**Kick-off: top-loading case packer for 500 ml bottles**

Our customers fill household liquids on small lines and still load cartons by hand. They need a gantry machine that lifts capped bottles from above and sets them into open cartons. We plan to build 40 a year, at a build cost of about 45,000 euros each.

**Goods**
- The bottle is round polyethylene, 69.5 mm across and 180 mm tall, and weighs 0.55 kg. Its cap is 35 mm across and 40 mm high.
- The carton is 440 x 300 x 210 mm outside and 434 x 294 mm inside, with four flaps standing up. It takes 24 bottles, six by four, so the payload is 13.2 kg.
- We need this one format only.

**Line**
- Bottles arrive from the right in single file, standing at 930 mm.
- Open cartons come from a separate erector, also from the right, on rollers at 650 mm.
- Full cases go to a taping bench at the front left. At least three must be able to wait there.

**Targets**
- Four cases a minute, two shifts a day, 250 days a year.
- Floor space 4.3 m along the line by 2.4 m, with conveyors. Clear height 3.2 m.
- Mass under 700 kg empty, so that a site forklift can place it.
- Supply: 400 V three-phase with neutral, 3 kW, and compressed air at 0.6 MPa.

**Conditions**
- The machine stands indoors. A bottle bursts now and then, and the electrics must stay dry.
- No bottle may fall when air or power fails.
- A badly placed bottle must stop the machine before it damages anything.
- Guarding follows EN 415, with safety distances to EN ISO 13857. Operators must be able to see the packing and reach it through doors.

Please come back with a layout, the load cases and an honest list of what falls short.

The designer's answer:

**Fifteen seconds for 24 bottles**

Four cases a minute leave 15 s per case. One trip of the head is about 230 mm down and up, 650 mm across and back, and 510 mm down and up. At 750 mm/s and 3 m/s² that takes 5.2 s, or about 6 s with gripping. Lifting one row of six at a time would need four trips, 24 s, so the head takes all 24 bottles at once.

They must therefore stand ready in a block. Four parallel lanes would need a divider and four gates. I keep the single lane and push rows of six back onto a table; the fourth row is picked where it stands in the lane. At 18.8 m/min a row fills in 1.3 s, and gate, push and return add about 1.3 s. Three such rows, a fourth without a push and 1.4 s for the pick make about 11 s. Collating sets the pace, not the gantry.

**Getting bottles across without tipping**

If feed and infeed belts met end to end, the level surfaces would end at least 77 mm apart, because the end radii with belt are 47 and 32 mm. The bottle's flat foot is only 59.5 mm wide. So the belts overlap side by side by 160 mm, with a 12 mm plate between them, and guides slanted at 20 degrees lead the bottles over.

With its mass at half height, a bottle tips at 9.81 x 29.75 / 90 = 3.2 m/s². The pusher brakes at 1 m/s². Eighteen bottles drag with 18 x 5.4 x 0.3 = 29 N. The 400 W servo with a 7:1 reducer gives 8.9 N m on a 38.2 mm pulley radius, or 233 N before losses. An air-driven fence walls in the first row, is then vented, and yields as the rows push it back.

**Holding a bottle by its cap**

Neighbouring bottles leave 0.5 mm at a 70 mm pitch, so fingers cannot reach between the bodies. Suction on the cap lets go when vacuum leaks. I use a 64 mm cup with a rubber liner that air at 0.2 MPa closes on the cap. If only a 10 mm band bears, it presses with π x 35 x 10 x 0.2 = 220 N; at a friction of 0.3 that holds 66 N against a weight of 5.4 N. A check valve traps the air when the supply fails.

Bottles pushed tight against the end stop lie up to 3 mm off their cups. The cup's mouth flares to 48 mm and catches a cap 6.5 mm off.

Each cup hangs on a shoulder screw under a spring preloaded to about 5.6 N. A misplaced cup rises, breaks a light beam after 3 mm, and has 37 mm left while the lift stops.

**Two axes from one set of parts**

With bottles, the carriage moves about 59 kg and the lift about 38 kg (estimates). The lift needs 38 x (9.81 + 3) = 490 N, the traverse 59 x 3 = 180 N. A long toothed belt on a 48 mm pulley would run at 7.5 m/s at 3,000 rpm, so each axis would need a 10:1 reducer. A 20 x 20 ball screw behind a 30:40 belt stage needs none: 2.4 N m gives 850 N at 750 mm/s. Both axes share servo size, pulleys, bearings, housing and nut block, which serves the cost.

The clear height allows a plain mast through an open roof, so I avoid a telescopic lift. The mast is a 60 mm profile with a size 20 rail on each side, in blocks 120 mm apart. Braking the traverse gives about 62 N m at the blocks, and the screw, 70 mm off the mast's middle, adds 26 N m. That is 88 / 0.12 / 2 = 370 N sideways per block.

The lift motor's 2.4 N m brake holds 2.4 x 4/3 x 2π / 0.02 = 1,005 N, against a weight of 375 N.

**Flaps out of the way**

Fixed ploughs could fold only the flaps that lie along the travel. Instead a frame comes down over the carton with four paddles folded in, and an air cylinder spreads each pair. The cups enter the carton 62 mm below its rim with 10 mm to spare on each side, so the flaps must stay outside. The frame hangs on two 20 mm rods, each in two ball bushes with centres 80 mm apart. Its cylinder pulls up about 13 kg with 0.6 x π/4 x (32² - 12²) = 415 N.

**Full cases to the front**

A plate on two rods that rise between the rollers pushes a case onto 1.3 m of free rollers, enough for four. Sliding one case and rolling three takes about 60 N. The cylinder runs at 0.3 MPa: 147 N at most, since it works in the open, and about 103 N usable.

**What 40 a year allows**

A welded frame would need machined gantry seats and paint. Sawn slotted profile needs neither, and aluminium keeps the mass down.
- Plates with bearing seats are milled from 6061. Bars are sawn and drilled.
- Channels, folded guards and troughs are 304 sheet, laser cut and bent, with clinch nuts where 2 or 3 mm is too thin for a thread.
- The 960 cups a year are turned. Their liners have a waist, so they justify a mould with slides.
- The domed belt guard is printed in nylon.
- Clear doors and panes are laser-cut acrylic. The fixed panes have 7 mm holes for M5 screws, so that they can move.

Guide rails, ball screws, motors, cylinders, carton rollers, chains, sensors and all control units are bought.

**Leads, hoses and spills**

Carriage leads run in a closed carrier that rolls in a loop of 80 mm radius. A second one stands over the mast for the head's sensors. Air for the cups reaches the head through a spiral hose round the mast. Leads pass the deck through membrane grommets with 10 mm collars, so that a spill stays above the cabinet.

Door switches, light curtains and the stop button dump the air and order a quick stop. After 0.1 s they open safe torque off and the brake's feed.

**Building and servicing it**

The order is frame, control panel and deck, carton conveyors and stations, infeed, collator, gantry, head, then doors and the remaining guards. Carriage, head and conveyors are built on the bench. Shims of about 1 mm take up the mast's width. Motors, and the pusher's idler, slide in slots to tension the toothed belts, and the chain covers slide forward to bare the chains.

**Check against the brief**

- Payload 13.2 kg: axis forces are sufficient; the grip is to be tested.
- Four cases a minute: about 5.5 calculated, to be tested.
- Two shifts: wear of liners, belts and cylinders is to be tested, and the life of the ball screws and guides calculated.
- Floor: met, 3.79 x 2.10 m with the doors shut. Height: met, about 2.84 m with the cable loop at the top of travel.
- Mass: about 550 kg estimated, to be weighed.
- Supply: 400 V and 0.6 MPa met. The motors' ratings add up to 2.5 kW; the 3 kW draw is to be measured.
- Waiting cases: met, four.
- One format and both conveyor heights: met, with the belts at 930 mm and the rollers at 650 mm.
- Dry electrics, grip without air or power, and the stop on a misplaced bottle: provided for, to be tested.
- View: met, through clear doors and panes. Access: missed at the carton until its door is sure to open. Three doors open onto the collator, but the carton begins 855 mm behind the front pair. So the middle of the rear wall, about 345 mm behind the carton, is a hinged door with a safety switch like the other three. It swings out 1.06 m, about 0.7 m past the floor space, and the buyer must say whether that room is free. Whether the flap frame, about 120 mm inside it, stops before a hand gets there is still to be checked before release.
- Guarding: missed. The roof is open, the transfer has no cover, and the 130 x 310 mm bottle window lies about 440 mm from the gate and 520 mm from the pusher blade, where an arm can reach both. A tunnel, panes that carry the walls up round the gantry, and a fixed cover over the transfer must follow before release; how far out the tunnel, how high the panes and how far along the free rollers the cover must reach is to be worked out to EN ISO 13857. The light curtains' distance from the flap frame must also be settled, from its stopping time to EN ISO 13855.
- Cost: not costed; a priced parts list must be set against the 45,000 euros before release. Stock profile, shared axis parts and few tools serve it.

One more hazard and one load case remain open. The lift's brake acts through a toothed belt; it bears under 40 N of static load, but if it broke the head would sink, so it is changed at set intervals, which alone doesn't protect an arm under the head. Before release the lift screw must get a brake of its own that holds without the belt. It has to bear 375 x 0.02 / 2π = 1.2 N m, and its place is to be worked out: the screw ends level with the crown plate, where a limit switch stands 33 mm from its axis. The model doesn't yet have these changes required before release: it lacks the tunnel, the panes round the gantry and the transfer cover, and its lift screw has no brake of its own. The flap frame overhangs its rods and twists the rear rail with about 50 N m, or (482 + 128) x 0.69 - 50 = 371 N m if its front bar comes down on an obstacle; both are estimates to be tested. The rail, its end screws and its gussets must first be worked out for the larger load, and stiffened if they fall short.

design.py (build123d, millimetres) builds the pieces and their assembly, and ends with product, the parts list, where each made piece names the folder of its shop programs. Its other words: bodies: what moves as one, the first standing still; joins: how the copies of a body hold; joints: a tree, each at 0 in the pose drawn; stops: copies that meet at the end of a range; loops: pins that close a linkage; couples: gears, screws, belts and cables; springs: their two ends; cables: drawn only; order: each copy with the way it comes from, and how far; show: about six seconds of the product at work; carries: the load of its use; yearly: how many are made in a year; spec: the ratings, loads, sizes and flows of such a product; drives: what moves each axis; tools: tool points with their payload. Part 1 of 8:

FILE: design.py
"""Top-loading bottle case packer: a Y-Z gantry with 24 neck grippers, its collator, and its bottle and carton conveyors.

The carton erector that feeds it is a machine of its own."""

import math
from collections import defaultdict
from contextlib import contextmanager
from functools import cache

from build123d import *


UP, DOWN, RIGHT, LEFT, BACK, FRONT = (0, 0, 1), (0, 0, -1), (1, 0, 0), (-1, 0, 0), (0, 1, 0), (0, -1, 0)
ORIGIN, SIDES = (0, 0, 0), (-1, 1)
LOW = (Align.CENTER, Align.CENTER, Align.MIN)

# ---- Standards
COARSE = {3: 0.5, 4: 0.7, 5: 0.8, 6: 1, 8: 1.25, 10: 1.5, 12: 1.75, 16: 2}  # ISO 261 pitches
CLEAR = {3: 3.4, 4: 4.5, 5: 5.5, 6: 6.6, 8: 9, 16: 17}  # ISO 273 holes
CAP_HEAD = {3: (5.5, 2.5), 4: (7, 3), 5: (8.5, 4), 6: (10, 5), 8: (13, 6)}  # ISO 4762: head, key
BUTTON_HEAD = {4: (7.6, 2.2, 2.5), 5: (9.5, 2.75, 3), 6: (10.5, 3.3, 4), 8: (14, 4.4, 5)}  # ISO 7380: head, height, key
SUNK_HEAD = 2.24  # ISO 10642: head over thread diameter
NUT = {4: (7, 3.2), 5: (8, 4.7), 6: (10, 5.2), 8: (13, 6.8), 16: (24, 14.8)}  # ISO 4032: flats, height
WASHER = {"Washer": {5: (10, 1), 6: (12, 1.6), 8: (16, 1.6)}, "Large washer": {5: (15, 1), 6: (18, 1.6)}}  # ISO 7089 and 7093: diameter, thickness
WASHER_BORE = {5: 5.3, 6: 6.4, 8: 8.4}
CLINCH_HOLE, CLINCH_BODY, CLINCH_SHANK = {4: 5.4, 6: 8.7}, {4: (7.9, 2), 6: (11, 4)}, 0.9  # self-clinching nuts
STUD, LUG_D, LUG_T, LUG_L, LUG_SLEEVE = 6, 12, 0.8, 22, 5  # self-clinching studs and ring terminals M6
KEY = {12: (4, 2.5), 14: (5, 3), 15: (5, 3), 19: (6, 3.5)}  # DIN 6885 by shaft: width, depth of the seat
KEY_L, LEAD_IN = 20, 0.5
BEARING_BORE, BEARING_D, BEARING_W, BEARING_RING, BEARING_LIP = 15, 32, 9, 20.4, 28  # 6002 and 7002; the lip touches the outer ring only
JOURNAL = BEARING_BORE + 0.012  # m5
DOWEL_D, DOWEL_L, LONG_DOWEL_L = 8, 20, 40  # ISO 8745 grooved pins
BEND_RADIUS = {2: 2, 3: 4, 10: 40}  # inside, by sheet thickness; the thickest is plastic, bent hot
SKIN, SHEET, HEAVY_SHEET = 2, 2, 3  # painted steel of the cabinet; stainless
THIN_PLATE, PLATE, THICK_PLATE, CORNER = 8, 12, 15, 7

# ---- Slotted profile, slot 8
PROFILE, HALF, SLOT = 60, 30, 15  # size, half of it, slots and cores from the middle
LIP, SLOT_DEPTH, CORE, CORE_BOSS, CORE_TAP, EDGE_BREAK, KEY_HOLE = 2.1, 9, 6.8, 6, 22, 1.5, 8
GROOVE = [(4.1, 0), (4.1, LIP), (8.25, LIP), (8.25, 5), (4.25, SLOT_DEPTH)]  # half width, depth
VOID = [(CORE_BOSS, 10.5), (10.5, 6), (10.5, 2.5)]  # from the slot's middle, depth
HAMMER_NUT = (7.8, 16, 4.2, 1.6)  # width, length, thickness, neck
GUSSET, GUSSET_W, GUSSET_WALL, GUSSET_HOLE = 58, 28, 6, 45

# ---- Cell
CELL_W, CELL_D, CELL_H, POST_Z = 1180, 1500, 1830, 100
POST_X, OPEN_X = CELL_W / 2 - HALF, CELL_W / 2 - PROFILE
FRONT_Y, MIDDLE_Y, REAR_Y = HALF, CELL_D / 2, CELL_D - HALF
BASE_Z, BEARER_Z, SILL_Z, BRACE_Z, TOP_Z = 150, 535, 790, 1305, CELL_H - HALF  # rail middles
CROSS_RAILS = {FRONT: (BASE_Z, SILL_Z, TOP_Z), BACK: (BASE_Z, SILL_Z, BRACE_Z, TOP_Z)}  # each is screwed to its two corner posts
BAY = MIDDLE_Y - FRONT_Y - PROFILE
CORNER_PLATE, CORNER_SCREWS = 170, [(140, HALF + SLOT), (HALF + SLOT, 140)]
FOOT_D, FOOT_H, FOOT_STEM, FOOT_TOP, FOOT_PLATE_T = 90, 28, 16, 150, 20
DECK_Y, DECK_Z = (32, MIDDLE_Y + HALF), SILL_Z + HALF + THIN_PLATE
DECK_SCREWS = [(x, y) for x in (-340, 340) for y in (FRONT_Y + SLOT, MIDDLE_Y + SLOT)]
DECK_PORTS = {"gate": (185, 90), "row": (-345, 95), "gantry": (-490, 688), "signals": (-435, 688), "pusher": (-380, 688), "fence": (260, 688)}
PORT, PORT_BORE = 40, 34  # cable holes and their bushes
PORT_COLLAR, MEMBRANE, DECK_SEAL_W = 10, 1, 10  # they keep what is spilt on the deck out of the cabinet
TIE_W, TIE_T, POST_TIES, ROOF_TIES = 4.8, 1.2, (1000, 1240, 1670), (240, 400, 560)

# ---- Doors and guards
DOOR_T, GUARD_T, GAP, AJAR, DOOR_SWING = 6, 5, 3, 14, 120
DOOR_Z = (SILL_Z + HALF + GAP, TOP_Z - HALF - GAP)
HINGE, HINGE_T, HINGE_PITCH, HINGE_PIN, DOOR_HINGES = 50, 6, 30, 5, (1037, 1575)
REAR_DOOR_HINGES, REAR_HANDLE_Z = (900, 1195), 1047  # the rear door ends under the brace
HANDLE_PITCH, HANDLE_L, HANDLE_W, HANDLE_H, HANDLE_SEAT, HANDLE_IN, HANDLE_Z = 120, 146, 22, 42, 29, 85, 1335
STRIKER_D, STRIKER_T, STRIKER_IN, STRIKER_UP = 24, 6, 28, 22
CATCH = (17, 44, 30)
PANEL_BLOCK, PANEL_FOOT, PANEL_TAP, PANE_HOLE = (20, 30, 24), -6, (7, 16), 7  # the wide holes let the acrylic move
REAR_GUARDS, REAR_GUARD_W = {"Lower rear guard": (BASE_Z, SILL_Z), "Upper rear guard": (BRACE_Z, TOP_Z)}, 2 * (OPEN_X - GAP)
REAR_GUARD_ROWS = [REAR_GUARD_W / 2 + x for x in (-480, -210, 210, 480)]
REAR_BAY_Y, SIDE_GUARD_Z, SIDE_GUARD_ROWS = (MIDDLE_Y + REAR_Y) / 2, 1032, (45, 275, 575)
SIDE_GUARD_STEPS, SIDE_GUARD_LOW_ROW = [(1215, 668), (1242, BEARER_Z + HALF + GAP)], -412  # y, z: its leg follows the conveyor's rear channel
LOWER_GUARD_Z, LOWER_GUARD_ROWS = (BASE_Z + HALF + GAP, BEARER_Z - HALF - GAP), (50, 270)
CURTAIN, CURTAIN_FOOT, CURTAIN_PITCH, CURTAIN_SEAT = (18, 360, 33), 3, 330, 8  # light curtains across both carton openings
LANE_GUARD_ROWS, LANE_WINDOW = (220, 770), (130, 310)
TOUCH_PANEL, TOUCH_PANEL_Z = (200, 150, 36), 1450

# ---- Cabinet
CABINET_Z = (BASE_Z + HALF + GAP, SILL_Z - HALF - GAP)
CABINET_HINGES, CABINET_DOOR_DEPTH = (285, 635), 20
PULL, PULL_CUT, PULL_X, PULL_Z = (56, 122), (46, 110), -44, 437
LATCH, LATCH_X, LATCH_Z, LATCH_SCREWS, LEVER_L = (38, 122, 10), 66, 478, (-35, -85), 58
MULLION_W, MAGNET_X, DOOR_PIN_Z, FLANGE_STUD = 60, -19, 560, 11
DOOR_EARTH, SKIN_EARTH, FLOOR_EARTH, BACK_EARTH, DECK_EARTH, FRAME_EARTH = 90, (130, 300), (430, 150), (440, 460), (420, 240), 150
BACK_SKIN_Y, BACK_SKIN_Z = MIDDLE_Y - 5, (BASE_Z - HALF + 1, SILL_Z - HALF - 1)
PANEL_HOLE, PANEL_THREAD, PANEL_SPIGOT = 22, 14, 10  # IEC 60947 control units
CONTACTS = {"Stop button": (30, 42, 32), "Isolator": (48, 48, 46)}
STOP_BUTTON, ISOLATOR, GLAND, SIDE_PORT = (420, 735), (200, 690), (200, 330), (280, 560)  # y, z in the side skins
AIR_UNIT, AIR_PORT, AIR_AXIS = (560, 380), (450, 380), 32  # the air unit hangs and drains outside the right skin
MAINS_PLUG_D, MAINS_PLUG_X = 64, CELL_W / 2 + 90
SKIN_ROWS, FLOOR_ROWS = (270, 740), (110, 690)
BACK_PORTS = {"outfeed": (-460, 285), "rear": (-380, 285), "paddles": (-420, 400), "station": (-240, 360), "rollers": (240, 360)}
BACKPLATE_Y, BACKPLATE_FLANGE, BACKPLATE_NOTCH, DRIVE_ROW, DUCT_Z, DIN_Z = 360, 50, (1030, 45), 640, 490, 370
DIN_L, DIN_SCREWS, DUCT, DUCT_PITCH = 960, (-470, 470), 60, 20  # EN 60715 rail 35 x 7.5
WALL_UNITS = {"Servo drive": ((56, 160, 160), (-440, -360, -280)), "Inverter": ((70, 130, 120), (-200, -120, -40)), "Mains filter": ((50, 150, 80), (30,)),
              "Gripper regulator": ((44, 100, 60), (120,)), "Valve bank": ((170, 90, 70), (280,)), "Air unit": ((100, 160, 70), ())}  # size, places on the backplate
VALVES = 8
RAIL_UNITS = {"Controller": ((160, 90, 80), 14, (-360,)), "Safety relay": ((86, 100, 110), 8, (-236,)), "Power supply": ((64, 124, 112), 5, (-160,)),
              "Contactor": ((46, 80, 86), 4, (-60, 0)), "Breaker": ((54, 82, 72), 3, (80, 140)), "Fuse block": ((50, 90, 70), 4, (198,)),
              "Terminal row": ((180, 50, 46), 20, (320,))}  # size, poles, places

# ---- Bottles and carton
PITCH, COLUMNS, ROWS, BOTTLE_GRAMS = 70, 6, 4, 550
PAYLOAD = COLUMNS * ROWS * BOTTLE_GRAMS / 1000
HEAD_X, LANE_Y, BELT_Z = -125, 250, 930
HEAD_Y = LANE_Y + PITCH * (ROWS - 1) / 2
BOTTLE_D, BOTTLE_H, CAP_D, CAP_H, GRIP_DEPTH, QUEUE_X = 69.5, 180, 35, 40, 38, 1400
CARTON, CARTON_T, CARTON_X = (440, 300, 210), 3, 600

# ---- Guides, screws and belt stages
GUIDE = {20: dict(w=20, h=17.5, screw=5, head=9.5, sink=8.5, top=30, gap=4.6, block=(77.5, 50.5, 44), holes=(36, 32), deep=6)}
GUIDE["20 long"] = dict(GUIDE[20], block=(92.2, 65.2, 44), holes=(50, 32))  # it bears 350 N m of yaw
RAIL_PITCH, NUT_STRIP = 60, (11, 5)
SCREW_D, SCREW_LEAD, JOURNAL_L, DRIVE_END, TAIL_L, CLIP_GROOVE = 20, 20, 35, 12, 13, (14.3, 1.1)
BALL_NUT_D, BALL_NUT_L, BALL_NUT_FLANGE, BALL_NUT_CIRCLE = 39, 37, (62, 46, 10), 50
NUT_BLOCK, SCREW_OFF = (66, 68, 40), 40  # the screw's axis lies this far from the block's foot
NUT_PIN_PITCH, NUT_PIN_DEPTH = 24, 14
HOUSING, HOUSING_T, HOUSING_PITCH, PILOT_DEPTH = 56, 20, 42, 4
LOCK_NUT = (24, 8.6)  # GUK 15
TOOTH, GULLET_R, GULLET_IN, BELT_W, BELT_BACK, MOTOR_TEETH, SCREW_TEETH = 5, 1.55, 0.6, 15, 1.7, 30, 40  # HTD 5M
PULLEY_L, PULLEY_HUB, PULLEY_MID = 28, 8, 18
TENSION, LONG_HOLE = 2, 7  # how far a motor or idler slides each way; the slots for M6
BUFFER_D, BUFFER_L = 20, 30
SENSOR_D, SENSOR_L, SENSOR_NUT = 8, 45, (13, 4)  # M8 x 1 barrels
BEAM_SENSOR_L, SWITCH_GAP, SWITCH_RANGE = 28, 20, 25
SERVO = {750: dict(frame=80, pilot=70, circle=90, screw=6, shaft=19, reach=40), 400: dict(frame=60, pilot=50, circle=70, screw=5, shaft=14, reach=30)}
SERVO_FLANGE, TRAVERSE_MOTOR_L, LIFT_MOTOR_L, PUSHER_MOTOR_L = 8, 140, 220, 150
SOCKET_D, PLUG_D, PLUG_L, PLUG_THREAD = 18, 22, 32, 8  # round motor connectors M18 x 1
GEARHEAD, GEARHEAD_L, GEARMOTOR_D, GEARMOTOR_L, GEARMOTOR_PITCH, GEARMOTOR_PILOT, GEARMOTOR_REACH = 104, 50, 100, 105, 84, 40, 42
CYLINDER = {16: dict(d=20, nose=16, nose_l=17, rod=6, out=25, thread=6, pitch=1, free=13, base=60, newtons=121),
            25: dict(d=30, nose=22, nose_l=22, rod=10, out=35, thread=10, pitch=1.25, free=15, base=76, newtons=295),
            32: dict(d=38, nose=30, nose_l=26, rod=12, out=41, thread=10, pitch=1.25, free=15, base=85, newtons=482)}  # ISO 6432 pattern; out: to the lock nut's face; free: the thread beyond it
RODLESS_BORE, RODLESS_W, RODLESS_H, RODLESS_TOP, RODLESS_PISTON, RODLESS_TABLE, RODLESS_CAP = 20, 45, 34, 50, 120, 100, (30, 43)
FINE = 1.5
AIR_MPA, LOW_MPA = 0.6, 0.3  # the paddles and the transfer get the lower pressure; the transfer works in the open, and stays under 150 N
GUIDE_ROD, BUSH_D, BUSH_L, BUSH_SQUARE, BUSH_FLANGE, BUSH_PITCH = 20, 32, 80, 42, 8, 30.4  # LMK20L

# ---- Gantry
TRAVERSE, LIFT = (-20, 660), (-540, 10)
BEAM_X, BEAM_TOP = 90, CELL_H + PROFILE
RAIL_X, TRAVERSE_RAIL_L, TRAVERSE_RAIL_Y, TRAVERSE_BLOCKS = BEAM_X + SLOT, 940, 615, (-140, 25)
CARRIAGE_Z = BEAM_TOP + GUIDE[20]["top"]
CARRIAGE_TOP, CARRIAGE_X, CARRIAGE_Y = CARRIAGE_Z + THICK_PLATE, (-215, 130), (-185, 65)
MAST_WINDOW = [(36, -104), (36, -32), (53, -32), (53, 36)]  # right half
TRAVERSE_SCREW_X, TRAVERSE_SCREW_Z, TRAVERSE_SCREW_L, TRAVERSE_NUT_Y = -182, CARRIAGE_TOP + SCREW_OFF, 980, -150
TRAVERSE_MOTOR, TRAVERSE_MOTOR_TURN = (47, -245), 30  # from the screw, for a belt of 675; the motor is turned so that its plugs clear the beam
DRIVE_PLATE_Y, TAIL_PLATE_Y = HEAD_Y + CARRIAGE_Y[0] + TRAVERSE[0] - BUFFER_L, HEAD_Y + CARRIAGE_Y[1] + TRAVERSE[1] + BUFFER_L
END_HALF, END_FOOT_X, END_FOOT_Y, END_FOOT_H, END_BUFFER = 40, -BEAM_X - TRAVERSE_SCREW_X, BEAM_TOP - TRAVERSE_SCREW_Z, 19, (22, -48)
END_NECK = END_FOOT_X - HALF - CORNER - 1
THRUST_BAR, THRUST_TAP_OUT, THRUST_TAP_PITCH, THRUST_SCREWS, THRUST_PINS = (200, PROFILE, 30), 19, 40, (70, 160), (45, 185)
COVER_HALF, COVER_LEGS, COVER_PITCH = 45, (115, 65), 20
HOOD_D, HOOD_WALL, HOOD_L, HOOD_SEAL, HOOD_CAP_T, HOOD_TIES, HOOD_PORT = 125, 2.5, 325, 2, 10, 52, 24
GUARD_DEPTH, GUARD_WALL, SPACER_D = 39, 2, {5: 10, 6: 15}  # spacer sleeves by screw
NOSE_L, NOSE_R = 44, 42  # the belt guard ends the motor's barrel in a dome
LIFT_SCREW_Y, LIFT_SCREW_L, LIFT_NUT_Z = -HALF - SCREW_OFF, 655, 2315
LIFT_MOTOR_Y, LIFT_MOTOR_Z = -215, 1665
LIFT_PULLEY_Z = LIFT_MOTOR_Z + PLATE + 2
LIFT_SHOULDER_Z = LIFT_PULLEY_Z + PULLEY_L + JOURNAL_L
SHELF_Z, SHELF_Y, SHELF_SCREWS = LIFT_SHOULDER_Z - 2 * BEARING_W + PILOT_DEPTH - THICK_PLATE, (-122, -40), (-113, -70)
HANGER_X, HANGER_Y, HANGER_SCREWS = 40, (-180, -55), (-165, -120, -70)
MOTOR_PLATE_Y, MOTOR_PLATE_SCREWS = (-258, -115), (-163, -128)
SHIM_T = 1  # picked at assembly to take up the scatter of the mast's width
TOWER_X, TOWER_Y, TOWER_SCREWS = HALF + GUIDE[20]["top"] + SHIM_T, (-110, 65), (-95, -50, 50)
CROWN_Z, CROWN_Y, CROWN_SCREWS, CROWN_BUFFER = LIFT_NUT_Z + NUT_BLOCK[2] + LIFT[1] + BUFFER_L, (TOWER_Y[0], -38), (-98, -50), (24, -47)
MAST_Z, MAST_TOP, LIFT_RAIL_L, LIFT_RAIL_Z, LIFT_BLOCKS = 1550, 2700, 760, 2310, (1980, 2100)
TIE_Z, TIE_Y, TIE_SCREWS, TIE_BUFFER = MAST_TOP + LIFT[0] - BUFFER_L - THICK_PLATE, (35, TOWER_Y[1]), (42, 58), (16, 50)
MAST_BORE, MAST_BUSH_BORE, LIFT_CONDUIT_D, CONDUIT_FITTING = 20, 15, 18, (24, 26, 10)  # the fitting: diameter, height, thread length
LOOP_R, TRAY_Y, TRAY_Z, TRAY_W, TRAY_SCREWS = 80, (580, 1040), 1848, 70, (70, 410)
LOOP_X, CONDUIT_D = HEAD_X + BEAM_X + HALF + TRAY_W / 2, 25
HOLDER, HOLDER_GRIP, HOLDER_FOOT, HOLDER_PITCH, MAST_HOLDER = (50, 24, 30), 2, 5, 40, (-75, 2340)
ARM_Z, ARM_Y, ARM_SCREWS = TRAY_Z + SHEET + 2 * LOOP_R, (-105, -45), (-92, -58)

# ---- Head
CARRIER, CARRIER_Z = (420, 284, 10), 1466
CARRIER_TOP = CARRIER_Z + CARRIER[2]
FLANGE, FLANGE_PITCH = 100, 80
CHEEK_T, CHEEK_L, CHEEK_H, CHEEK_Y, CHEEK_PITCH = 12, 76, MAST_Z - 2 * PLATE - CARRIER_TOP, 56, 56
BRIDGE_L, BRIDGE_CORNER = 128, 20  # the bridge lies inside the spiral hose
STEM_D, STEM_L, STEM_HEAD, STEM_THREAD = 10, 110, (16, 7), 13  # ISO 7379 shoulder screw
CUP_TRAVEL = GRIP_DEPTH + 2  # a cup that lands on a cap gives way for all the rest of the stroke
BUSH_THREAD, BUSH_BODY, BUSH_RIM, BUSH_RIM_L, BUSH_H, BUSH_POCKET = 16, 28, 34, 16, STEM_L - CARRIER[2] - CUP_TRAVEL, 30
SPRING_D, SPRING_WIRE, SPRING_COILS, SPRING_FREE, SPRING_FITTED = 13, 1, 18, 90, BUSH_POCKET + CUP_TRAVEL
CUP_D, CUP_H, CUP_BORE, CUP_ROOF, CUP_THREAD = 64, 52, 50, 14, 52
CUP_PORT_R, CUP_DUCT, CUP_GALLERY = 27.5, 2.5, (56, 23, 27)  # the air comes down inside the wall, so a cup may turn and still pass the paddles
SPANNER_PIN, SPANNER_PITCH, COLLAR_SPANNER_PITCH = 4, 24, 55  # holes for a face spanner
COLLAR_H, COLLAR_SPIGOT, COLLAR_NOSE, COLLAR_BORE, COLLAR_MOUTH = 8, 8, 12, 39, 48
CUP_Z = CARRIER_TOP - STEM_L - CUP_H
LINER_BORE, LINER_WALL, LINER_D, LINER_FLANGE, LINER_SQUEEZE = 38, 2, CUP_BORE + 0.6, 3, 0.5
LINER_H = CUP_H - CUP_ROOF - COLLAR_NOSE + 2 * LINER_SQUEEZE
CAGE_D, CAGE_WALL, CAGE_H = 48, 3, LINER_H - 2 * LINER_FLANGE
MANIFOLD, MANIFOLD_BORE, MANIFOLD_AXIS, PORT_PITCH, MANIFOLD_SCREWS = (400, 25, 35), 14.5, 21, 16, (-140, 0, 140)
MANIFOLD_PLUG, MANIFOLD_PLUG_HEAD = (16, 9), (21, 3)  # diameter and length; the bore is drilled from both ends
MANIFOLD_Y = (MANIFOLD[1] - CARRIER[1]) / 2 + 1.5
ELBOW = {4: dict(thread=5, pitch=0.8, stub=4, d=9.5, out=10, long=16), 10: dict(thread=10, pitch=1, stub=7, d=17, out=14, long=26)}  # by tube
CUP_FITTING, BULKHEAD, MAIN_AIR = (8, 16), (12, 18), 8  # diameter, length; the tube that feeds the bulkhead
COIL_R, COIL_HOSE, COIL_BORE, COIL_TURNS, COIL_CLOSE_TURNS, COIL_PITCH = 80, 10, 6.5, 7.5, 4, 12  # the spiral hose round the mast: its lower turns lie close, the upper ones open
COIL_Z = (CARRIER_TOP + MANIFOLD[2] + ELBOW[COIL_HOSE]["out"], LIFT_MOTOR_Z - ELBOW[COIL_HOSE]["out"])
COIL_TAIL = math.degrees(math.acos(COIL_R / -MANIFOLD_Y))  # each straight tail leaves its elbow at this angle to the manifold
SENSOR_BAR, SENSOR_BAR_X, BEAM_UP = (10, 230, 25), 198, STEM_HEAD[1] + 3  # the beam breaks after 3 of a cup's travel, and the lift stops within 20
JUNCTION, JUNCTION_X = (30, 120, 8), 140

# ---- Collator
PUSHER_X, PUSHER_Y, PUSHER_STROKE, PUSHER_TEETH = -450, (122, 572), 350, 48
STOOL_X, STOOL_Y, STOOL_LEG = 63, 35, (20, 40, 44)
STOOL_PIN, STOOL_PIN_OUT = (6, 60), 12  # ISO 2338 pins keep each stool's two bearings in line
STOOL_Z = DECK_Z + PLATE + STOOL_LEG[2]
PUSHER_SHAFT, PUSHER_BELT_Z = 19, 873
REDUCER_PLATE_T, REDUCER_L, REDUCER_RATIO, REDUCER_REACH, COUPLING = 25, 85, 7, 35, (30, 40)
LANTERN, LANTERN_D, LANTERN_H, LANTERN_FLANGE = 60, 57, 111, 18  # the coupling housing: a round body under a square flange
LANTERN_BORES, LANTERN_ROOM, LANTERN_PITCH = (18, 33), 66, 32
LANTERN_Z = STOOL_Z + REDUCER_PLATE_T
REDUCER_Z = LANTERN_Z + LANTERN_H
COUPLING_Z = REDUCER_Z - REDUCER_REACH - 2
SLIDE_X, SLIDE_Y, SLIDE_Z, SLIDE, PUSHER_RAIL_L = PUSHER_X + STOOL_X, 172, DECK_Z + GUIDE[20]["top"], (47.3, 70, 32), 460
CLAMP_PLATE, CLAMP_PITCH = (30, 32, 8), 21
PUSHER_POST, POST_PITCH = (30, 60), 40
LANE_W, LANE_PLAY, BLADE_X, BLADE_Z, BLADE_FLANGE, FACING_T = 70, 2, (SLIDE_X - PUSHER_POST[0] / 2, 70), (935, 992), 71, 5
BLADE_SCREWS = (-290, -125, 40)
ROW_X = (HEAD_X - COLUMNS * PITCH / 2, HEAD_X + COLUMNS * PITCH / 2)
TABLE_X, TABLE_Y, TABLE_FOOT, TABLE_SCREWS = (ROW_X[0] - FACING_T, ROW_X[1] + 2), (296, 640), 30, (345, 550)
FENCE_Z, END_STOP_Z, END_STOP_Y, FENCE_SCREWS, FENCE_SCREW_Z, STOP_SCREWS = (880, 1000), (1000, 1050), (212, 580), (322, 620), 900, (285, 420, 555)
LOW_STOP_Z, BLADE_NOTCH = (935, 960), (ROW_X[0] + 2, 964)  # the stop's lower arm meets a bottle's foot, and the blade is cut away over it
BACK_FENCE_X, BACK_FENCE_Z, BACK_FENCE_FLANGE, BACK_FENCE_STROKE = (ROW_X[0] + 2, ROW_X[1]), (BLADE_Z[0], FENCE_Z[1] + 6), 40, ROWS * PITCH
BACK_FENCE_HOME, BACK_FENCE_OUT = LANE_Y + LANE_W / 2 + LANE_PLAY, (ROWS - 1) * PITCH  # in line with the rear guide; how far the rows have pushed it
RODLESS_X, RODLESS_Y = 142, 530  # the middle of the back fence's cylinder
FENCE_POST_Y = RODLESS_Y - BACK_FENCE_STROKE / 2 - BACK_FENCE_HOME  # behind the fence's face

# ---- Infeed
INFEED, INFEED_X, BEAM_SHORT = 90, (-312, 1300), 50
FLAT_BELT_W, FLAT_BELT_T, ROLLER_FACE, SNUB_D, DRUM_D, AXLE_D = 80, 2, 86, 40, 60, 19
INFEED_Z = BELT_Z - FLAT_BELT_T - INFEED / 2
LOW_SLOT_Z, HIGH_SLOT_Z = INFEED_Z - 2 * SLOT, INFEED_Z + 2 * SLOT
CAMBER, CAMBER_FLAT = 0.4, 30  # drum and end rollers are crowned, so that the belt tracks
ROLLER_PLATE, ROLLER_PLATE_SCREW = (-20, 80), 66
TAIL_NOSE, TAIL_TOP, TAIL_BEVEL = 48, 30, 36  # the plates at the beam's end: from the roller's axis, and their lower corner
DRIVE_X, DRIVE_Z, DRIVE_SCREWS = (735, 1045), (612, 872), (765, 890, 1015)
DRUM, INFEED_MOTOR, SNUB_X, MOTOR_WINDOW = (834, 695), (958, 708), (796, 872), (128, 110)
SNUB_Z = INFEED_Z - INFEED / 2 - FLAT_BELT_T - SNUB_D / 2
TAKE_UP, JACK_X, JACK_BLOCK, JACK_PITCH, JACK_UP = 40, 755, (12, 40, 16), 26, 6.5
DRUM_COVER_D, DRUM_COVER_CIRCLE, TIE_SLOT = 68, 54, (765, 631)
NIP_X, NIP_Z, NIP_BEVEL, NIP_SCREWS = (755, 900), (645, 832), 20, [(762, 775), (893, 775), (834, 652)]
INFEED_GUARD_W, FEED_GUARD_W, GUARD_SCREWS = 60, 66, (0.35, 0.65)  # the screws lie so far along the belt
BRACKET_W, BRACKET_FOOT, BRACKET_HOLE, BEAM_BRACKETS = 50, 45, 28, [(470, -1), (470, 1), (-150, 1)]
STAND_X, STAND, STAND_BAR_L, STAND_BAR_Z, STAND_FEET, STAND_CAP_Z, STAND_CAP_H, STAND_PITCH = 1715, 80, 230, 100, 92, 655, 50, 20
STAND_SCREW_Z, STAND_COLUMN_L = STAND_CAP_Z + STAND_CAP_H - 10, STAND_CAP_Z - STAND_BAR_Z - HALF - PLATE
ROD_D, GUIDE_Z, GUIDE_POST_OUT, CROSS_ROD_L, BASE_EAR = 12, 960, 55, 80, (-32, 10)
POST_L, LONG_POST_L, POST_TOP, POST_SCREW = 144, 170, -22, -35  # the post's top and its set screw lie so far from the arm
CLAMP_HEAD_D, CLAMP_HEAD_Z, STAR_D, BASE_STAR_D, STAR_STUD = 38, (-47, 16), 44, 32, 14
FRONT_GUIDE_X, FRONT_GUIDE_H, FRONT_BRACKETS, GUIDE_T = (112, 1290), 30, (1205,), 10
REAR_GUIDE_X, REAR_BRACKETS, REAR_GUIDE_Z, REAR_ARM_Z = (95, 1020), (215, 350, 715), (960, 1010), 998
REAR_BAR_T, REAR_BAR_END, REAR_STRIP_SCREWS, REAR_STRIP_SCREW_Z = 15, 1080, range(115, REAR_GUIDE_X[1], 220), 972
STIFFENER_X, STIFFENER_SCREWS = (265, 1192), range(280, 1200, 140)
GATE_X, GATE_BLOCK, GATE_Z, GATE_STROKE, GATE_GRIP, GATE_PITCH = 125, (54, 70), (868, 980), 25, 24, 26
TWIN, TWIN_Y, TWIN_BORE, TWIN_ROD, TWIN_PITCH, TWIN_YOKE = (54, 78, 22), 166, 16, 8, 24, (2, 10)  # the gate's twin-rod cylinder; its yoke lies so far beyond the body's end
TWIN_SCREWS, YOKE_PITCH = (46, -16), 40  # across and from the body's end
FINGER_X, FINGER_W, FINGER_L, FINGER_T, FINGER_BASE, FINGER_TIP = ROW_X[1], 12, 38, 12, 8, (4, 12)  # its wedge enters between the row's last bottle and the queue, and eases the queue back
SENSOR_PLATE_X, SENSOR_PLATE_Z, SENSOR_PLATE_SCREWS, SENSOR_PLATE_OFF, SENSOR_SLOT = (165, 250), (860, 990), (186, 236), 28, 30
COUNTER, COUNTER_AT, COUNTER_BOSS, COUNTER_NUT = ((-16, 32), (-17, 31), 21), (226, 972), (18, 12), (24, 4)  # its body, about the threaded boss that holds it
AMPLIFIER, AMPLIFIER_SOCKET, AMPLIFIER_AT, AMPLIFIER_PITCH = (68, 30, 16), (50, 22, 16), (-309, 112, 955), 38
UPRIGHT_X, UPRIGHT_W, UPRIGHT_FOOT, UPRIGHT_SCREWS = -299, 30, 58, (22, 46)

# ---- Feed conveyor: it overlaps the infeed from behind, and slanting guides lead the bottles across
FEED_Y, FEED_X, FEED_BED_X, FEED_BED_H = LANE_Y + INFEED + PLATE, (1140, 2100), (1175, 2070), 95
FEED_TOP = BELT_Z - FLAT_BELT_T
FEED_DRUM, FEED_TAIL, FEED_ROWS = (FEED_X[0], FEED_TOP - DRUM_D / 2), (FEED_X[1], FEED_TOP - SNUB_D / 2), (848, 908)
FEED_MOTOR, FEED_PLATE_SCREWS, FEED_NOSE = (300, -125), (1195, 1502), 40  # from the drum, for a belt of 800
FEED_LINK_X, FEED_LINK_SCREW_X, DEAD_PLATE_Z = (1052, 1215), 1070, (915, BELT_Z - 0.5)
END_HOUSING, END_HOUSING_LIP, END_HOUSING_SCREW = (150, 114, 110), 18, (63, 40)
TAKE_UP_PLATE, TAKE_UP_SCREW, TAIL_TAKE_UP, TAIL_JACK_X, TAKE_UP_BLOCK_L = (-90, 15), -55, 30, 1996, 80  # the tail roller is jacked out in slots
FEED_BRACKETS, FEED_GUIDE_END, QUEUE_SENSOR_X = (1570, 1805, 1945), 2060, 2000
ENTRY_BRACKETS = (1480, 1820)  # the first stands on the rear plate
CROSSING, CROSSING_X = 20, (1103, 1090)  # the guides' slant, and where the front and the rear one meet the infeed's
WEDGE_X, WEDGE_SCREWS = (1112, 1195), (1160, 1178)  # the front one's foot
FEED_GUIDE_X, LAP_END, LAP_SCREWS = 1385, 1545, (1420, 1520)  # its other end laps the feed conveyor's front guide
DEFLECTOR_X, DEFLECTOR_Z, DEFLECTOR_SCREWS, DEFLECTOR_SCREW_Z, ENTRY_GUIDE_X = (REAR_GUIDE_X[1] + 1, 1510), (REAR_GUIDE_Z[0], 987), (1040, 1065), 984, 1400

# ---- Carton conveyors
CASE_Y, BED_Y, CASE_W, ROLLER_D, ROLLER_Z, ROLLER_AXLE = 1005, 1015, 430, 50, 625, 12  # the cartons run before the middle of the bed, clear of the transfer
ROLLER_PITCH = 101.6  # eight links of ISO 606 08B
ROLLER_X = [-1615 + k * ROLLER_PITCH for k in range(25)]
CHANNEL_Z, CHANNEL_H, TOP_FLANGE, BOTTOM_FLANGE, FLANGE_HOLE, UNDER_HOLE = BEARER_Z + HALF, 100, 46, 66, 56, 25
OUTFEED_X, STATION_X = (-1665, -662), (-658, 880)
CASE_FRONT, CASE_REAR = BED_Y - CASE_W / 2, BED_Y + CASE_W / 2
SPROCKET_R, SPROCKET_TEETH, SPROCKET_T, CHAIN_W, CHAIN_ROWS, ROLLER_HEAD = 31, 14, 7, 17, (38, 17), 66  # from the rear web
DRIVE_LOOP, ROLLER_MOTOR_Z, MOUNT_ROWS = 18, 470, (590, 640)
CHAIN_GUARD_W, CHAIN_GUARD_DEPTH, CHAIN_GUARD_Y = 176, 52, (-58, CHANNEL_Z - 1 - ROLLER_MOTOR_Z)
STANDOFF_L, STANDOFF_TAP, STANDOFF_X = 45, 12, [ROLLER_X[k] + ROLLER_PITCH / 2 for k in (0, 4, 8, 10, 13, 16, 20, 23)]
ROLLER_MOTOR_X = ROLLER_X[DRIVE_LOOP] + ROLLER_PITCH / 2
BRANCH_X, BRANCH_W, BRANCH_Y = -1310, 620, (-508, 792)
BRANCH_ROLLER_D, BRANCH_AXLE, BRANCH_PIN, BRANCH_ROLLERS = 25, 10, 6.4, [775 - 32 * k for k in range(40)]
BRANCH_ROLLER_Z, BRANCH_TIES = ROLLER_Z + (ROLLER_D - BRANCH_ROLLER_D) / 2, BRANCH_ROLLERS[::3]  # every third spindle is bolted, and ties the channels
BEARER_SCREWS = (-POST_X + SLOT, POST_X + SLOT)
LEG, LEG_WALL, LEG_Z, LEG_PLUG_T, LEG_TIE, LEG_TIE_Z, LEG_HEAD, LEG_HEAD_PITCH = 40, 2, (82, 558), 16, 20, 170, (90, 75), 66
OUTFEED_LEGS, BRANCH_LEGS, LINK, LINK_PITCH = (-1490, -707), (-420, BRANCH_Y[1]), (76, 30), 50
CASE_STOP_X, CASE_STOP_W, CASE_STOP_TOP, CASE_STOP_FOOT, CASE_EYE_Z = -1541, 270, 760, (9, 35), 700
TRUNK_X, TRUNK_Z, TRUNK_FLANGE, TRUNK_EARTH = (-1560, -600), (220, 350), 40, (-790, 320)
TRUNK_Y = CASE_FRONT + LEG + 25  # where the leads lie in it
STOP_PIN, STOP_BAR, SHORT_STROKE = (20, 55), (50, 10), 50
STOP_X = HEAD_X - (CARTON[0] + STOP_PIN[0]) / 2
CLAMP_X, CLAMP_Z, CLAMP_PAD, CLAMP_STROKE, CLAMP_MOUNT_T, MOUNT_PITCH = -142, 740, (60, 43), 25, 16, 44
CARTON_GUIDE_X, CARTON_GUIDE_H, CARTON_GUIDE_FLARE, CARTON_GUIDE_SCREWS, CARTON_SENSOR = (-330, 80), 115, (40, 20), (-245, -40), (-300, 60)
CARTON_GUIDE_SLOT = (6, 33)
TRANSFER_X, TRANSFER_Y, TRANSFER_STROKE, TRANSFER_BORE, TRANSFER_ROD_D = ROLLER_X[3], 1171, 350, 25, 14  # its two rods rise on either side of this roller
TRANSFER_PLATE_X, TRANSFER_PLATE_Z, TRANSFER_RETURN = (-120, 70), (715, 862), 50
TRANSFER_Z, TRANSFER_YOKE, TROUGH_W, TROUGH_EAR = 485, (130, 60), 160, 30  # the cylinder lies in a trough under the rollers
TRANSFER_ROD_Z, TROUGH_Y = (TRANSFER_Z + RODLESS_TOP + PLATE, TRANSFER_PLATE_Z[1] - 15), TRANSFER_Y - TRANSFER_STROKE / 2
OUTFEED_SENSOR_X, OUTFEED_SENSOR_Z = ROLLER_X[1] + ROLLER_PITCH / 2, 680
FLAP_MID, FLAP_Y, FLAP_RODS, FLAP_STROKE, FLAP_ROD_L, FLAP_MOUNT, FLAP_MOUNT_PITCH = 15, 1360, 130, 200, 375, (330, 160), 200
FLAP_MOUNT_TOP, FLAP_STAND_D, FLAP_STAND_H = BRACE_Z + HALF + THICK_PLATE, 44, 125
FLAP_X, FLAP_Z, FLAP_TUBE, FLAP_WALL, FLAP_ARM_T = 320, 1060, 25, 1.5, 6
FLAP_OPEN = (252, 215)  # from the carton's middle to the left bar, and to the long ones
FLAP_BAR_X = (HEAD_X - FLAP_OPEN[0] - FLAP_TUBE, FLAP_X)
PUSH_ROD_L = FLAP_MOUNT_TOP + FLAP_STAND_H - CYLINDER[32]["out"] - FLAP_STROKE - FLAP_Z - FLAP_ARM_T
PADDLE_L, PADDLE_OUT, PADDLE_LEAN, PADDLE_STROKE = 130, 24, 6, 40  # a shaft lies this far outside the carton's wall, and its paddle leans in so much when spread
PADDLE_BORE, PADDLE_SEAT, PADDLE_PLAY, PADDLE_BLOCK, PADDLE_BLOCK_PITCH = ROD_D + 0.1, 20, 0.3, (40, 30), 24
PADDLES = {"End": dict(half=CARTON[0] / 2 - CARTON_T + PADDLE_OUT, drop=13, between=2 * FLAP_OPEN[1], widths=(270, 150)),
           "Side": dict(half=CARTON[1] / 2 - CARTON_T + PADDLE_OUT, drop=27, between=FLAP_X - FLAP_BAR_X[0] - 2 * FLAP_TUBE, widths=(400, 340))}  # drop: from the frame down to the shafts
CRANK, LEVER, CRANK_HUB, CRANK_EYE, CRANK_FACE, TIE_BAR = 62, 22, 28, 18, 12, (16, 5)  # the cranks' inner faces lie this far from the frame's bar
CRANK_SWING = math.degrees(math.asin(PADDLE_STROKE / 2 / CRANK))  # each way from upright
PIVOT_D, PIVOT_HEAD, PIVOT_THREAD, PIVOT_L, SHORT_PIVOT_L, PIVOT_LUG = 8, (13, 5.5), 8, 16, 6, (24, 50)  # shoulder screws
EYE_W, TAIL_EYE, ROD_EYE = PIVOT_L - 0.4, 16, 40  # the eyes' width; how far their pins lie from the barrel and from the rod's lock nut


# ======== Features

HOLES = []  # the machined holes of the pieces built so far, for their programs


def at(spot, z=UP, x=None):
    """A place with its z axis along z."""
    return Plane(spot, x_dir=x or (BACK if abs(tuple(z)[0]) > 0.9 else RIGHT if abs(tuple(z)[0]) < 1e-6 else UP), z_dir=z).location


def spaced(count, pitch):
    return [(k - (count - 1) / 2) * pitch for k in range(count)]


def square(pitch, z=0, centre=(0, 0), across=None):
    return [(centre[0] + i * pitch / 2, centre[1] + j * (across or pitch) / 2, z) for i in SIDES for j in SIDES]


def about(size, middle=0):
    return middle - size / 2, middle + size / 2


def span(ends):
    return ends[1] - ends[0]


def middle(ends):
    return (ends[0] + ends[1]) / 2


def block(xs, ys, zs, mode=Mode.ADD):
    with Locations((middle(xs), middle(ys), middle(zs))):
        Box(abs(span(xs)), abs(span(ys)), abs(span(zs)), mode=mode)


def boss(d, length, spots=(ORIGIN,), way=UP, mode=Mode.ADD):
    with Locations(*[at(spot, way) for spot in spots]):
        Cylinder(d / 2, length, align=LOW, mode=mode)


def outline(points, radius=0):
    """A polygon; with a radius, its inside corners are rounded for the cutter."""
    if sum(a[0] * b[1] - a[1] * b[0] for a, b in zip(points, [*points[1:], points[0]])) < 0:
        points = points[::-1]
    with BuildSketch() as sketch:
        Polygon(*points, align=None)
        for a, b, c in zip([points[-1], *points], points, [*points[1:], points[0]]):
            if radius and (Vector(b) - Vector(a)).cross(Vector(c) - Vector(b)).Z < 0:
                fillet(sketch.vertices().sort_by_distance((*b, 0))[0], radius)
    return sketch.sketch


def slab(xs, ys, t, radius=3, z=0, mode=Mode.ADD):
    """A plate with round corners."""
    with BuildSketch(Plane.XY.offset(z)) as sketch:
        with Locations((middle(xs), middle(ys))):
            RectangleRounded(abs(span(xs)), abs(span(ys)), radius)
    extrude(sketch.sketch, t, mode=mode)


def long_holes(d, spots, t, angle=0):
    """Slots through a plate on z = 0, along which a belt is tensioned."""
    with BuildSketch() as sketch:
        with Locations(*[spot[:2] for spot in spots]):
            SlotCenterToCenter(2 * TENSION, d, rotation=angle)
    extrude(sketch.sketch, t, mode=Mode.SUBTRACT)


def hexagon(flats, z, height, mode=Mode.ADD):
    with BuildSketch(Plane.XY.offset(z)) as sketch:
        RegularPolygon(flats / 2, 6, major_radius=False)
    extrude(sketch.sketch, height, mode=mode)


def spun(points, mode=Mode.ADD):
    """Revolves (diameter, z) points about z."""
    revolve(Plane.XZ * outline([(d / 2, z) for d, z in points]), Axis.Z, mode=mode)


def stepped(steps, z=0, bore=0):
    """The (diameter, z) outline of a shaft of (diameter, length) steps, with a lead-in at each end."""
    points = []
    for d, length in steps:
        points += [(d, z), (d, z + length)]
        z += length
    (first, start), (last, end) = points[0], points[-1]
    return [(bore, start), (first - 2 * LEAD_IN, start), (first, start + LEAD_IN), *points[1:-1], (last, end - LEAD_IN), (last - 2 * LEAD_IN, end), (bore, end)]


def fold(path, t, plane, reach):
    """Bent sheet whose middle follows path in plane, between two distances along the plane's normal."""
    points = [Vector(p) for p in path]
    ways = [(b - a).normalized() for a, b in zip(points, points[1:])]
    turns = list(zip([ways[0], *ways], [*ways, ways[-1]]))
    mitres = [Vector(-(a + b).Y, (a + b).X) * (t / 2 / (1 + a.dot(b))) for a, b in turns]
    with BuildSketch() as sketch:
        Polygon(*[p - m for p, m in zip(points, mitres)], *[p + m for p, m in zip(points, mitres)][::-1], align=None)
        for p, m, (a, b) in list(zip(points, mitres, turns))[1:-1]:
            inward = m * math.copysign(1, a.cross(b).Z)
            fillet(sketch.vertices().sort_by_distance(p + inward)[0], BEND_RADIUS[t])
            fillet(sketch.vertices().sort_by_distance(p - inward)[0], BEND_RADIUS[t] + t)
    extrude(plane.offset(reach[0]) * sketch.sketch, span(reach), dir=plane.z_dir)


def wrapped(wheels, grow):
    """What a belt encloses on wheels (x, y, radius), listed anticlockwise; a wheel outside the loop has a negative radius."""
    rims = [(Vector(x, y), r + grow) for x, y, r in wheels]
    runs = []
    for (a, ra), (b, rb) in zip(rims, rims[1:] + rims[:1]):
        angle = math.atan2((b - a).Y, (b - a).X) - math.acos((ra - rb) / (b - a).length)
        normal = Vector(math.cos(angle), math.sin(angle))
        runs.append((a + normal * ra, b + normal * rb))
    with BuildSketch() as sketch:
        with BuildLine():
            for (start, end), (following, _) in zip(runs, runs[1:] + runs[:1]):
                Line(start, end)
                TangentArc(end, following, tangent=end - start)
        make_face()
    return sketch.sketch


def band(wheels, inner, outer, width, mode=Mode.ADD):
    extrude(wrapped(wheels, outer) - wrapped(wheels, inner), width / 2, both=True, mode=mode)


def machined(kind, d, spots, depth, out, shape, **more):
    """Cuts a hole of (diameter, depth) shape into a face that looks along out."""
    with BuildPart(mode=Mode.PRIVATE) as cutter:
        spun([(0, 0), *[(across, -down) for across, down in shape]])
    with Locations(*[at(spot, out) for spot in spots]):
        add(cutter.part, mode=Mode.SUBTRACT)
    HOLES.extend(dict(kind=kind, d=d, at=tuple(spot), out=tuple(out), depth=depth, **more) for spot in spots)


def drill(d, spots, depth, out=UP, kind="drill"):
    machined(kind, d, spots, depth, out, [(d, 0), (d, depth), (0, depth)], through=True)


def blind_hole(d, spots, depth, out=UP):
    machined("drill", d, spots, depth, out, [(d, 0), (d, depth), (0, depth + 0.3 * d)], through=False)


def clinch_holes(d, seats, t):
    for spot, out in seats:
        drill(CLINCH_HOLE[d], [spot], t, out)


def counterbore(d, spots, depth, out=UP):
    machined("counterbore", d, spots, depth, out, [(d, 0), (d, depth), (0, depth)], through=False)


def countersink(screw, spots, depth, out=UP):
    d, head = CLEAR[screw], round(SUNK_HEAD * screw, 2)
    machined("drill", d, spots, depth, out, [(head, 0), (d, (head - d) / 2), (d, depth), (0, depth)], through=True, countersink=head)


def seat(d, spots, depth, out=UP, through=False):
    """A bored H7 seat with a lead-in."""
    machined("seat", d, spots, depth, out, [(d + 2 * LEAD_IN, 0), (d, LEAD_IN), (d, depth), (0, depth)], through=through)


def tap(d, spots, depth, out=UP, pitch=None, blind=False, cored=False):
    """A thread; a blind one is drilled three pitches deeper, and a cored one is cut in a bore that is already there."""
    pitch = pitch or COARSE[d]
    core, floor = round(d - pitch + 0.01, 1), depth + 3 * pitch
    end = [(core, depth), (core, floor), (0, floor + 0.3 * core)] if blind else [(0, depth)]
    machined("tap", d, spots, depth, out, [(d, 0), (d, depth), *end], through=not (blind or cored), pitch=pitch, core=core, floor=floor)


def profile_rings(size, slots):
    """Outline, void and core centres of a square profile with so many slots a side."""
    half, cell, lines = size / 2, size / slots, spaced(slots, size / slots)
    side, inner, finger = [(EDGE_BREAK - half, -half)], [], [(CORE_BOSS, cell / 2 + CORE_BOSS), *VOID]
    for line in lines:
        side += [(line - u, d - half) for u, d in GROOVE] + [(line + u, d - half) for u, d in GROOVE[::-1]]
    for left, right in zip(lines, lines[1:]):
        inner += [(left + u, d - half) for u, d in finger] + [(right - u, d - half) for u, d in finger[::-1]]
    quarters = side + [(half - EDGE_BREAK, -half)], inner[:-1], [(line, lines[0]) for line in lines[:-1]]
    return [[(x * c - y * s, x * s + y * c) for c, s in ((1, 0), (0, 1), (-1, 0), (0, -1)) for x, y in points] for points in quarters]


@cache
def profile_sketch(size, slots):
    rim, void, cores = profile_rings(size, slots)
    with BuildSketch() as sketch:
        Polygon(*rim, align=None)
        Polygon(*void, align=None, mode=Mode.SUBTRACT)
        with Locations(*cores):
            Circle(CORE / 2, mode=Mode.SUBTRACT)
    return sketch.sketch

def across_slots(z, out):
    """Where the two slots of a profile's face lie at that height."""
    return [(out[0] * HALF + out[1] * s * SLOT, out[1] * HALF + out[0] * s * SLOT, z) for s in SIDES]


def member(length, tapped=(DOWN, UP), bolts=(), size=PROFILE, slots=2):
    """A length of profile along z, with tapped ends, and holes (z, face) through which a key reaches the screw heads in the opposite slots."""
    with BuildPart() as bar:
        extrude(profile_sketch(size, slots), length, dir=UP)
        for end in tapped:
            tap(8, square(size / 2, length * (end == UP)), CORE_TAP, end, cored=True)
        for z, out in bolts:
            drill(KEY_HOLE, across_slots(z, out), size, out)
    return bar.part


def square_tube(size, wall, length):
    with BuildPart() as tube:
        slab(about(size), about(size), length, 2 * wall)
        slab(about(size - 2 * wall), about(size - 2 * wall), length, wall, mode=Mode.SUBTRACT)
    return tube.part


def key_shape(shaft, z, mode=Mode.ADD):
    """A parallel key, or its seat, on the +x side of a shaft."""
    width, sunk = KEY[shaft]
    with BuildSketch(Plane.YZ.offset(shaft / 2 - sunk)) as sketch:
        with Locations((0, z)):
            SlotOverall(KEY_L, width, rotation=90)
    extrude(sketch.sketch, width, mode=mode)


def rail_holes(length):
    return spaced(int((length - 14) // RAIL_PITCH) + 1, RAIL_PITCH)


def tip_radius(teeth):
    return round(teeth * TOOTH / math.tau - 0.57, 2)


def servo_holes(watts, z=0, centre=(0, 0)):
    return square(SERVO[watts]["circle"] / math.sqrt(2), z, centre)


def ball_nut_holes(z):
    return square(BALL_NUT_CIRCLE * math.cos(math.radians(30)), z, across=BALL_NUT_CIRCLE / 2)


def grip_spots(z):
    return [(x, y, z) for y in spaced(ROWS, PITCH) for x in spaced(COLUMNS, PITCH)]


# ======== Made pieces: frame

def corner_post(side, end, levels):
    crosswise = [(z + SLOT - POST_Z, side) for z in CROSS_RAILS[end]]
    return member(CELL_H - POST_Z, [DOWN], crosswise + [(z - SLOT - POST_Z, end) for z in levels])


def middle_post(side):
    foot = BASE_Z + HALF
    return member(TOP_Z - HALF - foot, [], [(SILL_Z + SLOT - foot, side), (SILL_Z - SLOT - foot, BACK), (BEARER_Z - SLOT - foot, FRONT)])


def make_front_left_post():
    return corner_post(LEFT, FRONT, (BASE_Z, SILL_Z, TOP_Z))


def make_front_right_post():
    return corner_post(RIGHT, FRONT, (BASE_Z, SILL_Z, TOP_Z))


def make_rear_left_post():
    return corner_post(LEFT, BACK, (BASE_Z, BEARER_Z, TOP_Z))


def make_rear_right_post():
    return corner_post(RIGHT, BACK, (BASE_Z, BEARER_Z, TOP_Z))


def make_middle_left_post():
    return middle_post(LEFT)


def make_middle_right_post():
    return middle_post(RIGHT)


def make_cross_rail():
    return member(2 * OPEN_X)


def make_side_rail():
    return member(CELL_D - 2 * PROFILE)


def make_bay_rail():
    return member(BAY)


def make_foot_plate():
    with BuildPart() as plate:
        block(about(PROFILE), about(PROFILE), (0, FOOT_PLATE_T))
        drill(CLEAR[8], [(s * SLOT, s * SLOT, FOOT_PLATE_T) for s in SIDES], FOOT_PLATE_T)
        tap(FOOT_STEM, [(0, 0, FOOT_PLATE_T)], FOOT_PLATE_T)
    return plate.part


def make_corner_plate():
    with BuildPart() as plate:
        extrude(outline([(0, 0), (CORNER_PLATE, 0), (CORNER_PLATE, PROFILE), (PROFILE, CORNER_PLATE), (0, CORNER_PLATE)]), HEAVY_SHEET)
        fillet(plate.edges().filter_by(Axis.Z), 3)
        drill(CLEAR[6], [(x, y, HEAVY_SHEET) for x, y in CORNER_SCREWS], HEAVY_SHEET)
    return plate.part


def stool_screws(z):
    return [(PUSHER_X + s * STOOL_X, y + end * STOOL_Y, z) for end, y in zip(SIDES, PUSHER_Y) for s in SIDES]


def table_screws(z):
    return [(x + s * (TABLE_FOOT - 14), y, z) for s, x in zip(SIDES, TABLE_X) for y in TABLE_SCREWS]


def rodless_length(stroke):
    return stroke + RODLESS_PISTON + 2 * RODLESS_CAP[0]


def rodless_screws(stroke, z, centre=(0, 0)):
    return square(RODLESS_W - 15, z, centre, rodless_length(stroke) - 40)


def make_deck():
    t = THIN_PLATE
    with BuildPart() as deck:
        slab(about(2 * OPEN_X - 2), DECK_Y, t)
        drill(CLEAR[6], [(x, y, t) for x, y in DECK_SCREWS], t)
        drill(PORT, [(x, y, t) for x, y in DECK_PORTS.values()], t)
        for x, y, _ in stool_screws(t)[:2]:  # the idler slides here on two hammer nuts
            slab(about(2 * GROOVE[0][0], x), about(HAMMER_NUT[0] + 2 * TENSION + 2, y), t, 1, mode=Mode.SUBTRACT)
        tap(6, stool_screws(t)[2:] + [(*DECK_EARTH, t)] + table_screws(t) + upright_screws(t) + [(x, LANE_Y + s * (INFEED / 2 + BRACKET_HOLE), t) for x, s in BEAM_BRACKETS], t)
        tap(5, [(SLIDE_X, middle(PUSHER_Y) + y, t) for y in rail_holes(PUSHER_RAIL_L)] + rodless_screws(BACK_FENCE_STROKE, t, (RODLESS_X, RODLESS_Y)), t)
    return deck.part


# ======== Made pieces: doors, guards and cabinet

def striker_heights(top=TOP_Z):
    return SILL_Z + HALF + STRIKER_UP, top - HALF - STRIKER_UP


def clear_door(width, top=TOP_Z, hinges=DOOR_HINGES, handle=HANDLE_Z):
    """x runs from the hinge's axis, y up from the lower edge."""
    low = DOOR_Z[0]
    with BuildPart() as door:
        slab((GAP, width - GAP), (0, top - HALF - GAP - low), DOOR_T)
        drill(CLEAR[6], [(HINGE_PITCH / 2, z - low, DOOR_T) for hinge in hinges for z in about(HINGE_PITCH, hinge)], DOOR_T)
        drill(CLEAR[6], [(width - HANDLE_IN, z - low, DOOR_T) for z in about(HANDLE_PITCH, handle)], DOOR_T)
        drill(CLEAR[6], [(width - STRIKER_IN, z - low, DOOR_T) for z in striker_heights(top)], DOOR_T)
    return door.part


def make_front_door():
    return clear_door(OPEN_X)


def make_side_door():
    return clear_door(BAY)


def guard(opening, height, rows):
    slab(about(opening - 2 * GAP), (0, height), GUARD_T)
    drill(PANE_HOLE, [(x, y, GUARD_T) for x in about(opening - 2 * PANEL_TAP[1]) for y in rows], GUARD_T)


def rear_pane(name):
    with BuildPart() as pane:
        guard(span(REAR_GUARDS[name]) - PROFILE, REAR_GUARD_W, REAR_GUARD_ROWS)
    return pane.part


def make_rear_door():
    return clear_door(2 * OPEN_X, BRACE_Z, REAR_DOOR_HINGES, REAR_HANDLE_Z)


def make_upper_rear_guard():
    return rear_pane("Upper rear guard")


def make_lower_rear_guard():
    return rear_pane("Lower rear guard")


def make_side_guard():
    """It leaves open only the carton's way; x runs to the back."""
    with BuildPart() as pane:
        guard(BAY, DOOR_Z[1] - SIDE_GUARD_Z, SIDE_GUARD_ROWS)
        for y, z in SIDE_GUARD_STEPS:
            slab((y - REAR_BAY_Y, BAY / 2 - GAP), (z - SIDE_GUARD_Z, 10), GUARD_T)
        for (y, _), z in zip(SIDE_GUARD_STEPS, (SIDE_GUARD_Z, SIDE_GUARD_STEPS[0][1])):
            fillet(pane.edges().filter_by(Axis.Z).sort_by_distance((y - REAR_BAY_Y, z - SIDE_GUARD_Z, 0))[0], 10)
        drill(PANE_HOLE, [(BAY / 2 - PANEL_TAP[1], SIDE_GUARD_LOW_ROW, GUARD_T)], GUARD_T)
    return pane.part


def make_lower_side_guard():
    with BuildPart() as pane:
        guard(BAY, span(LOWER_GUARD_Z), LOWER_GUARD_ROWS)
        drill(PORT, [(TRUNK_Y - REAR_BAY_Y, middle(TRUNK_Z) - LOWER_GUARD_Z[0], GUARD_T)], GUARD_T)
    return pane.part


def make_lane_guard():
    with BuildPart() as pane:
        guard(BAY, span(DOOR_Z), LANE_GUARD_ROWS)
        slab(about(LANE_WINDOW[0], LANE_Y - PROFILE - BAY / 2), about(2 * LANE_WINDOW[1]), GUARD_T, 10, mode=Mode.SUBTRACT)
    return pane.part


def make_panel_block():
    wide, long, high = PANEL_BLOCK
    with BuildPart() as holder:
        block(about(wide), about(long), (0, high))
        drill(CLEAR[6], [(0, PANEL_FOOT, high)], high)
        tap(5, [(wide / 2, *PANEL_TAP)], wide, RIGHT)
    return holder.part


def cabinet_door(side):
    """A folded tray; x runs from the hinge's axis, y from half height (up on the right door), z inward."""
    mid, bend, high = SKIN / 2, SKIN + BEND_RADIUS[SKIN], span(CABINET_Z)
    xs, ys = (GAP, OPEN_X - GAP / 2), about(high)
    for (a, b), plane, reach in ((xs, Plane.XZ, ys), (ys, Plane.YZ, xs)):
        fold([(a + mid, CABINET_DOOR_DEPTH), (a + mid, mid), (b - mid, mid), (b - mid, CABINET_DOOR_DEPTH)], SKIN, plane, (reach[0] + bend + 1, reach[1] - bend - 1))
    drill(CLEAR[6], [(HINGE_PITCH / 2, side * (z - middle(CABINET_Z)), SKIN) for hinge in CABINET_HINGES for z in about(HINGE_PITCH, hinge)], SKIN)
    drill(STUD, [(DOOR_EARTH, -side * high / 2, FLANGE_STUD)], SKIN, (0, -side, 0))


def make_left_cabinet_door():
    with BuildPart() as door:
        cabinet_door(-1)
        slab(about(PULL_CUT[0], OPEN_X + PULL_X), about(PULL_CUT[1], middle(CABINET_Z) - PULL_Z), SKIN, mode=Mode.SUBTRACT)
        drill(STUD, [(OPEN_X - GAP / 2, middle(CABINET_Z) - DOOR_PIN_Z, FLANGE_STUD)], SKIN, RIGHT)
    return door.part


def make_right_cabinet_door():
    x, y = OPEN_X - LATCH_X, LATCH_Z - middle(CABINET_Z)
    with BuildPart() as door:
        cabinet_door(1)
        drill(PANEL_HOLE + 0.5, [(x, y, SKIN)], SKIN)
        drill(CLEAR[4], [(x, y + down, SKIN) for down in LATCH_SCREWS], SKIN)
        block((OPEN_X - GAP - SKIN, OPEN_X), about(2 * STUD, DOOR_PIN_Z - middle(CABINET_Z)), (FLANGE_STUD - STUD / 2 - 1, CABINET_DOOR_DEPTH), Mode.SUBTRACT)  # it shuts over the left door's pin
    return door.part


def make_mullion():
    """Both cabinet doors shut on it, and the latch's cam turns behind it."""
    y, toe, high = CABINET_DOOR_DEPTH + SHEET / 2, PROFILE - 2, SILL_Z - BASE_Z - PROFILE
    with BuildPart() as strip:
        fold([(toe, SHEET / 2), (y, SHEET / 2), (y, high - SHEET / 2), (toe, high - SHEET / 2)], SHEET, Plane.YZ, about(MULLION_W))
        drill(CLEAR[6], [(0, FRONT_Y + SLOT, z) for z in (SHEET, high)], SHEET)
        drill(CLEAR[4], [(MAGNET_X, CABINET_DOOR_DEPTH, CABINET_HINGES[1] - BASE_Z - HALF)], SHEET, FRONT)
    return strip.part


def side_skin_screws():
    return [(y, z - BASE_Z, SKIN) for y in (FRONT_Y + SLOT, MIDDLE_Y - SLOT) for z in SKIN_ROWS]
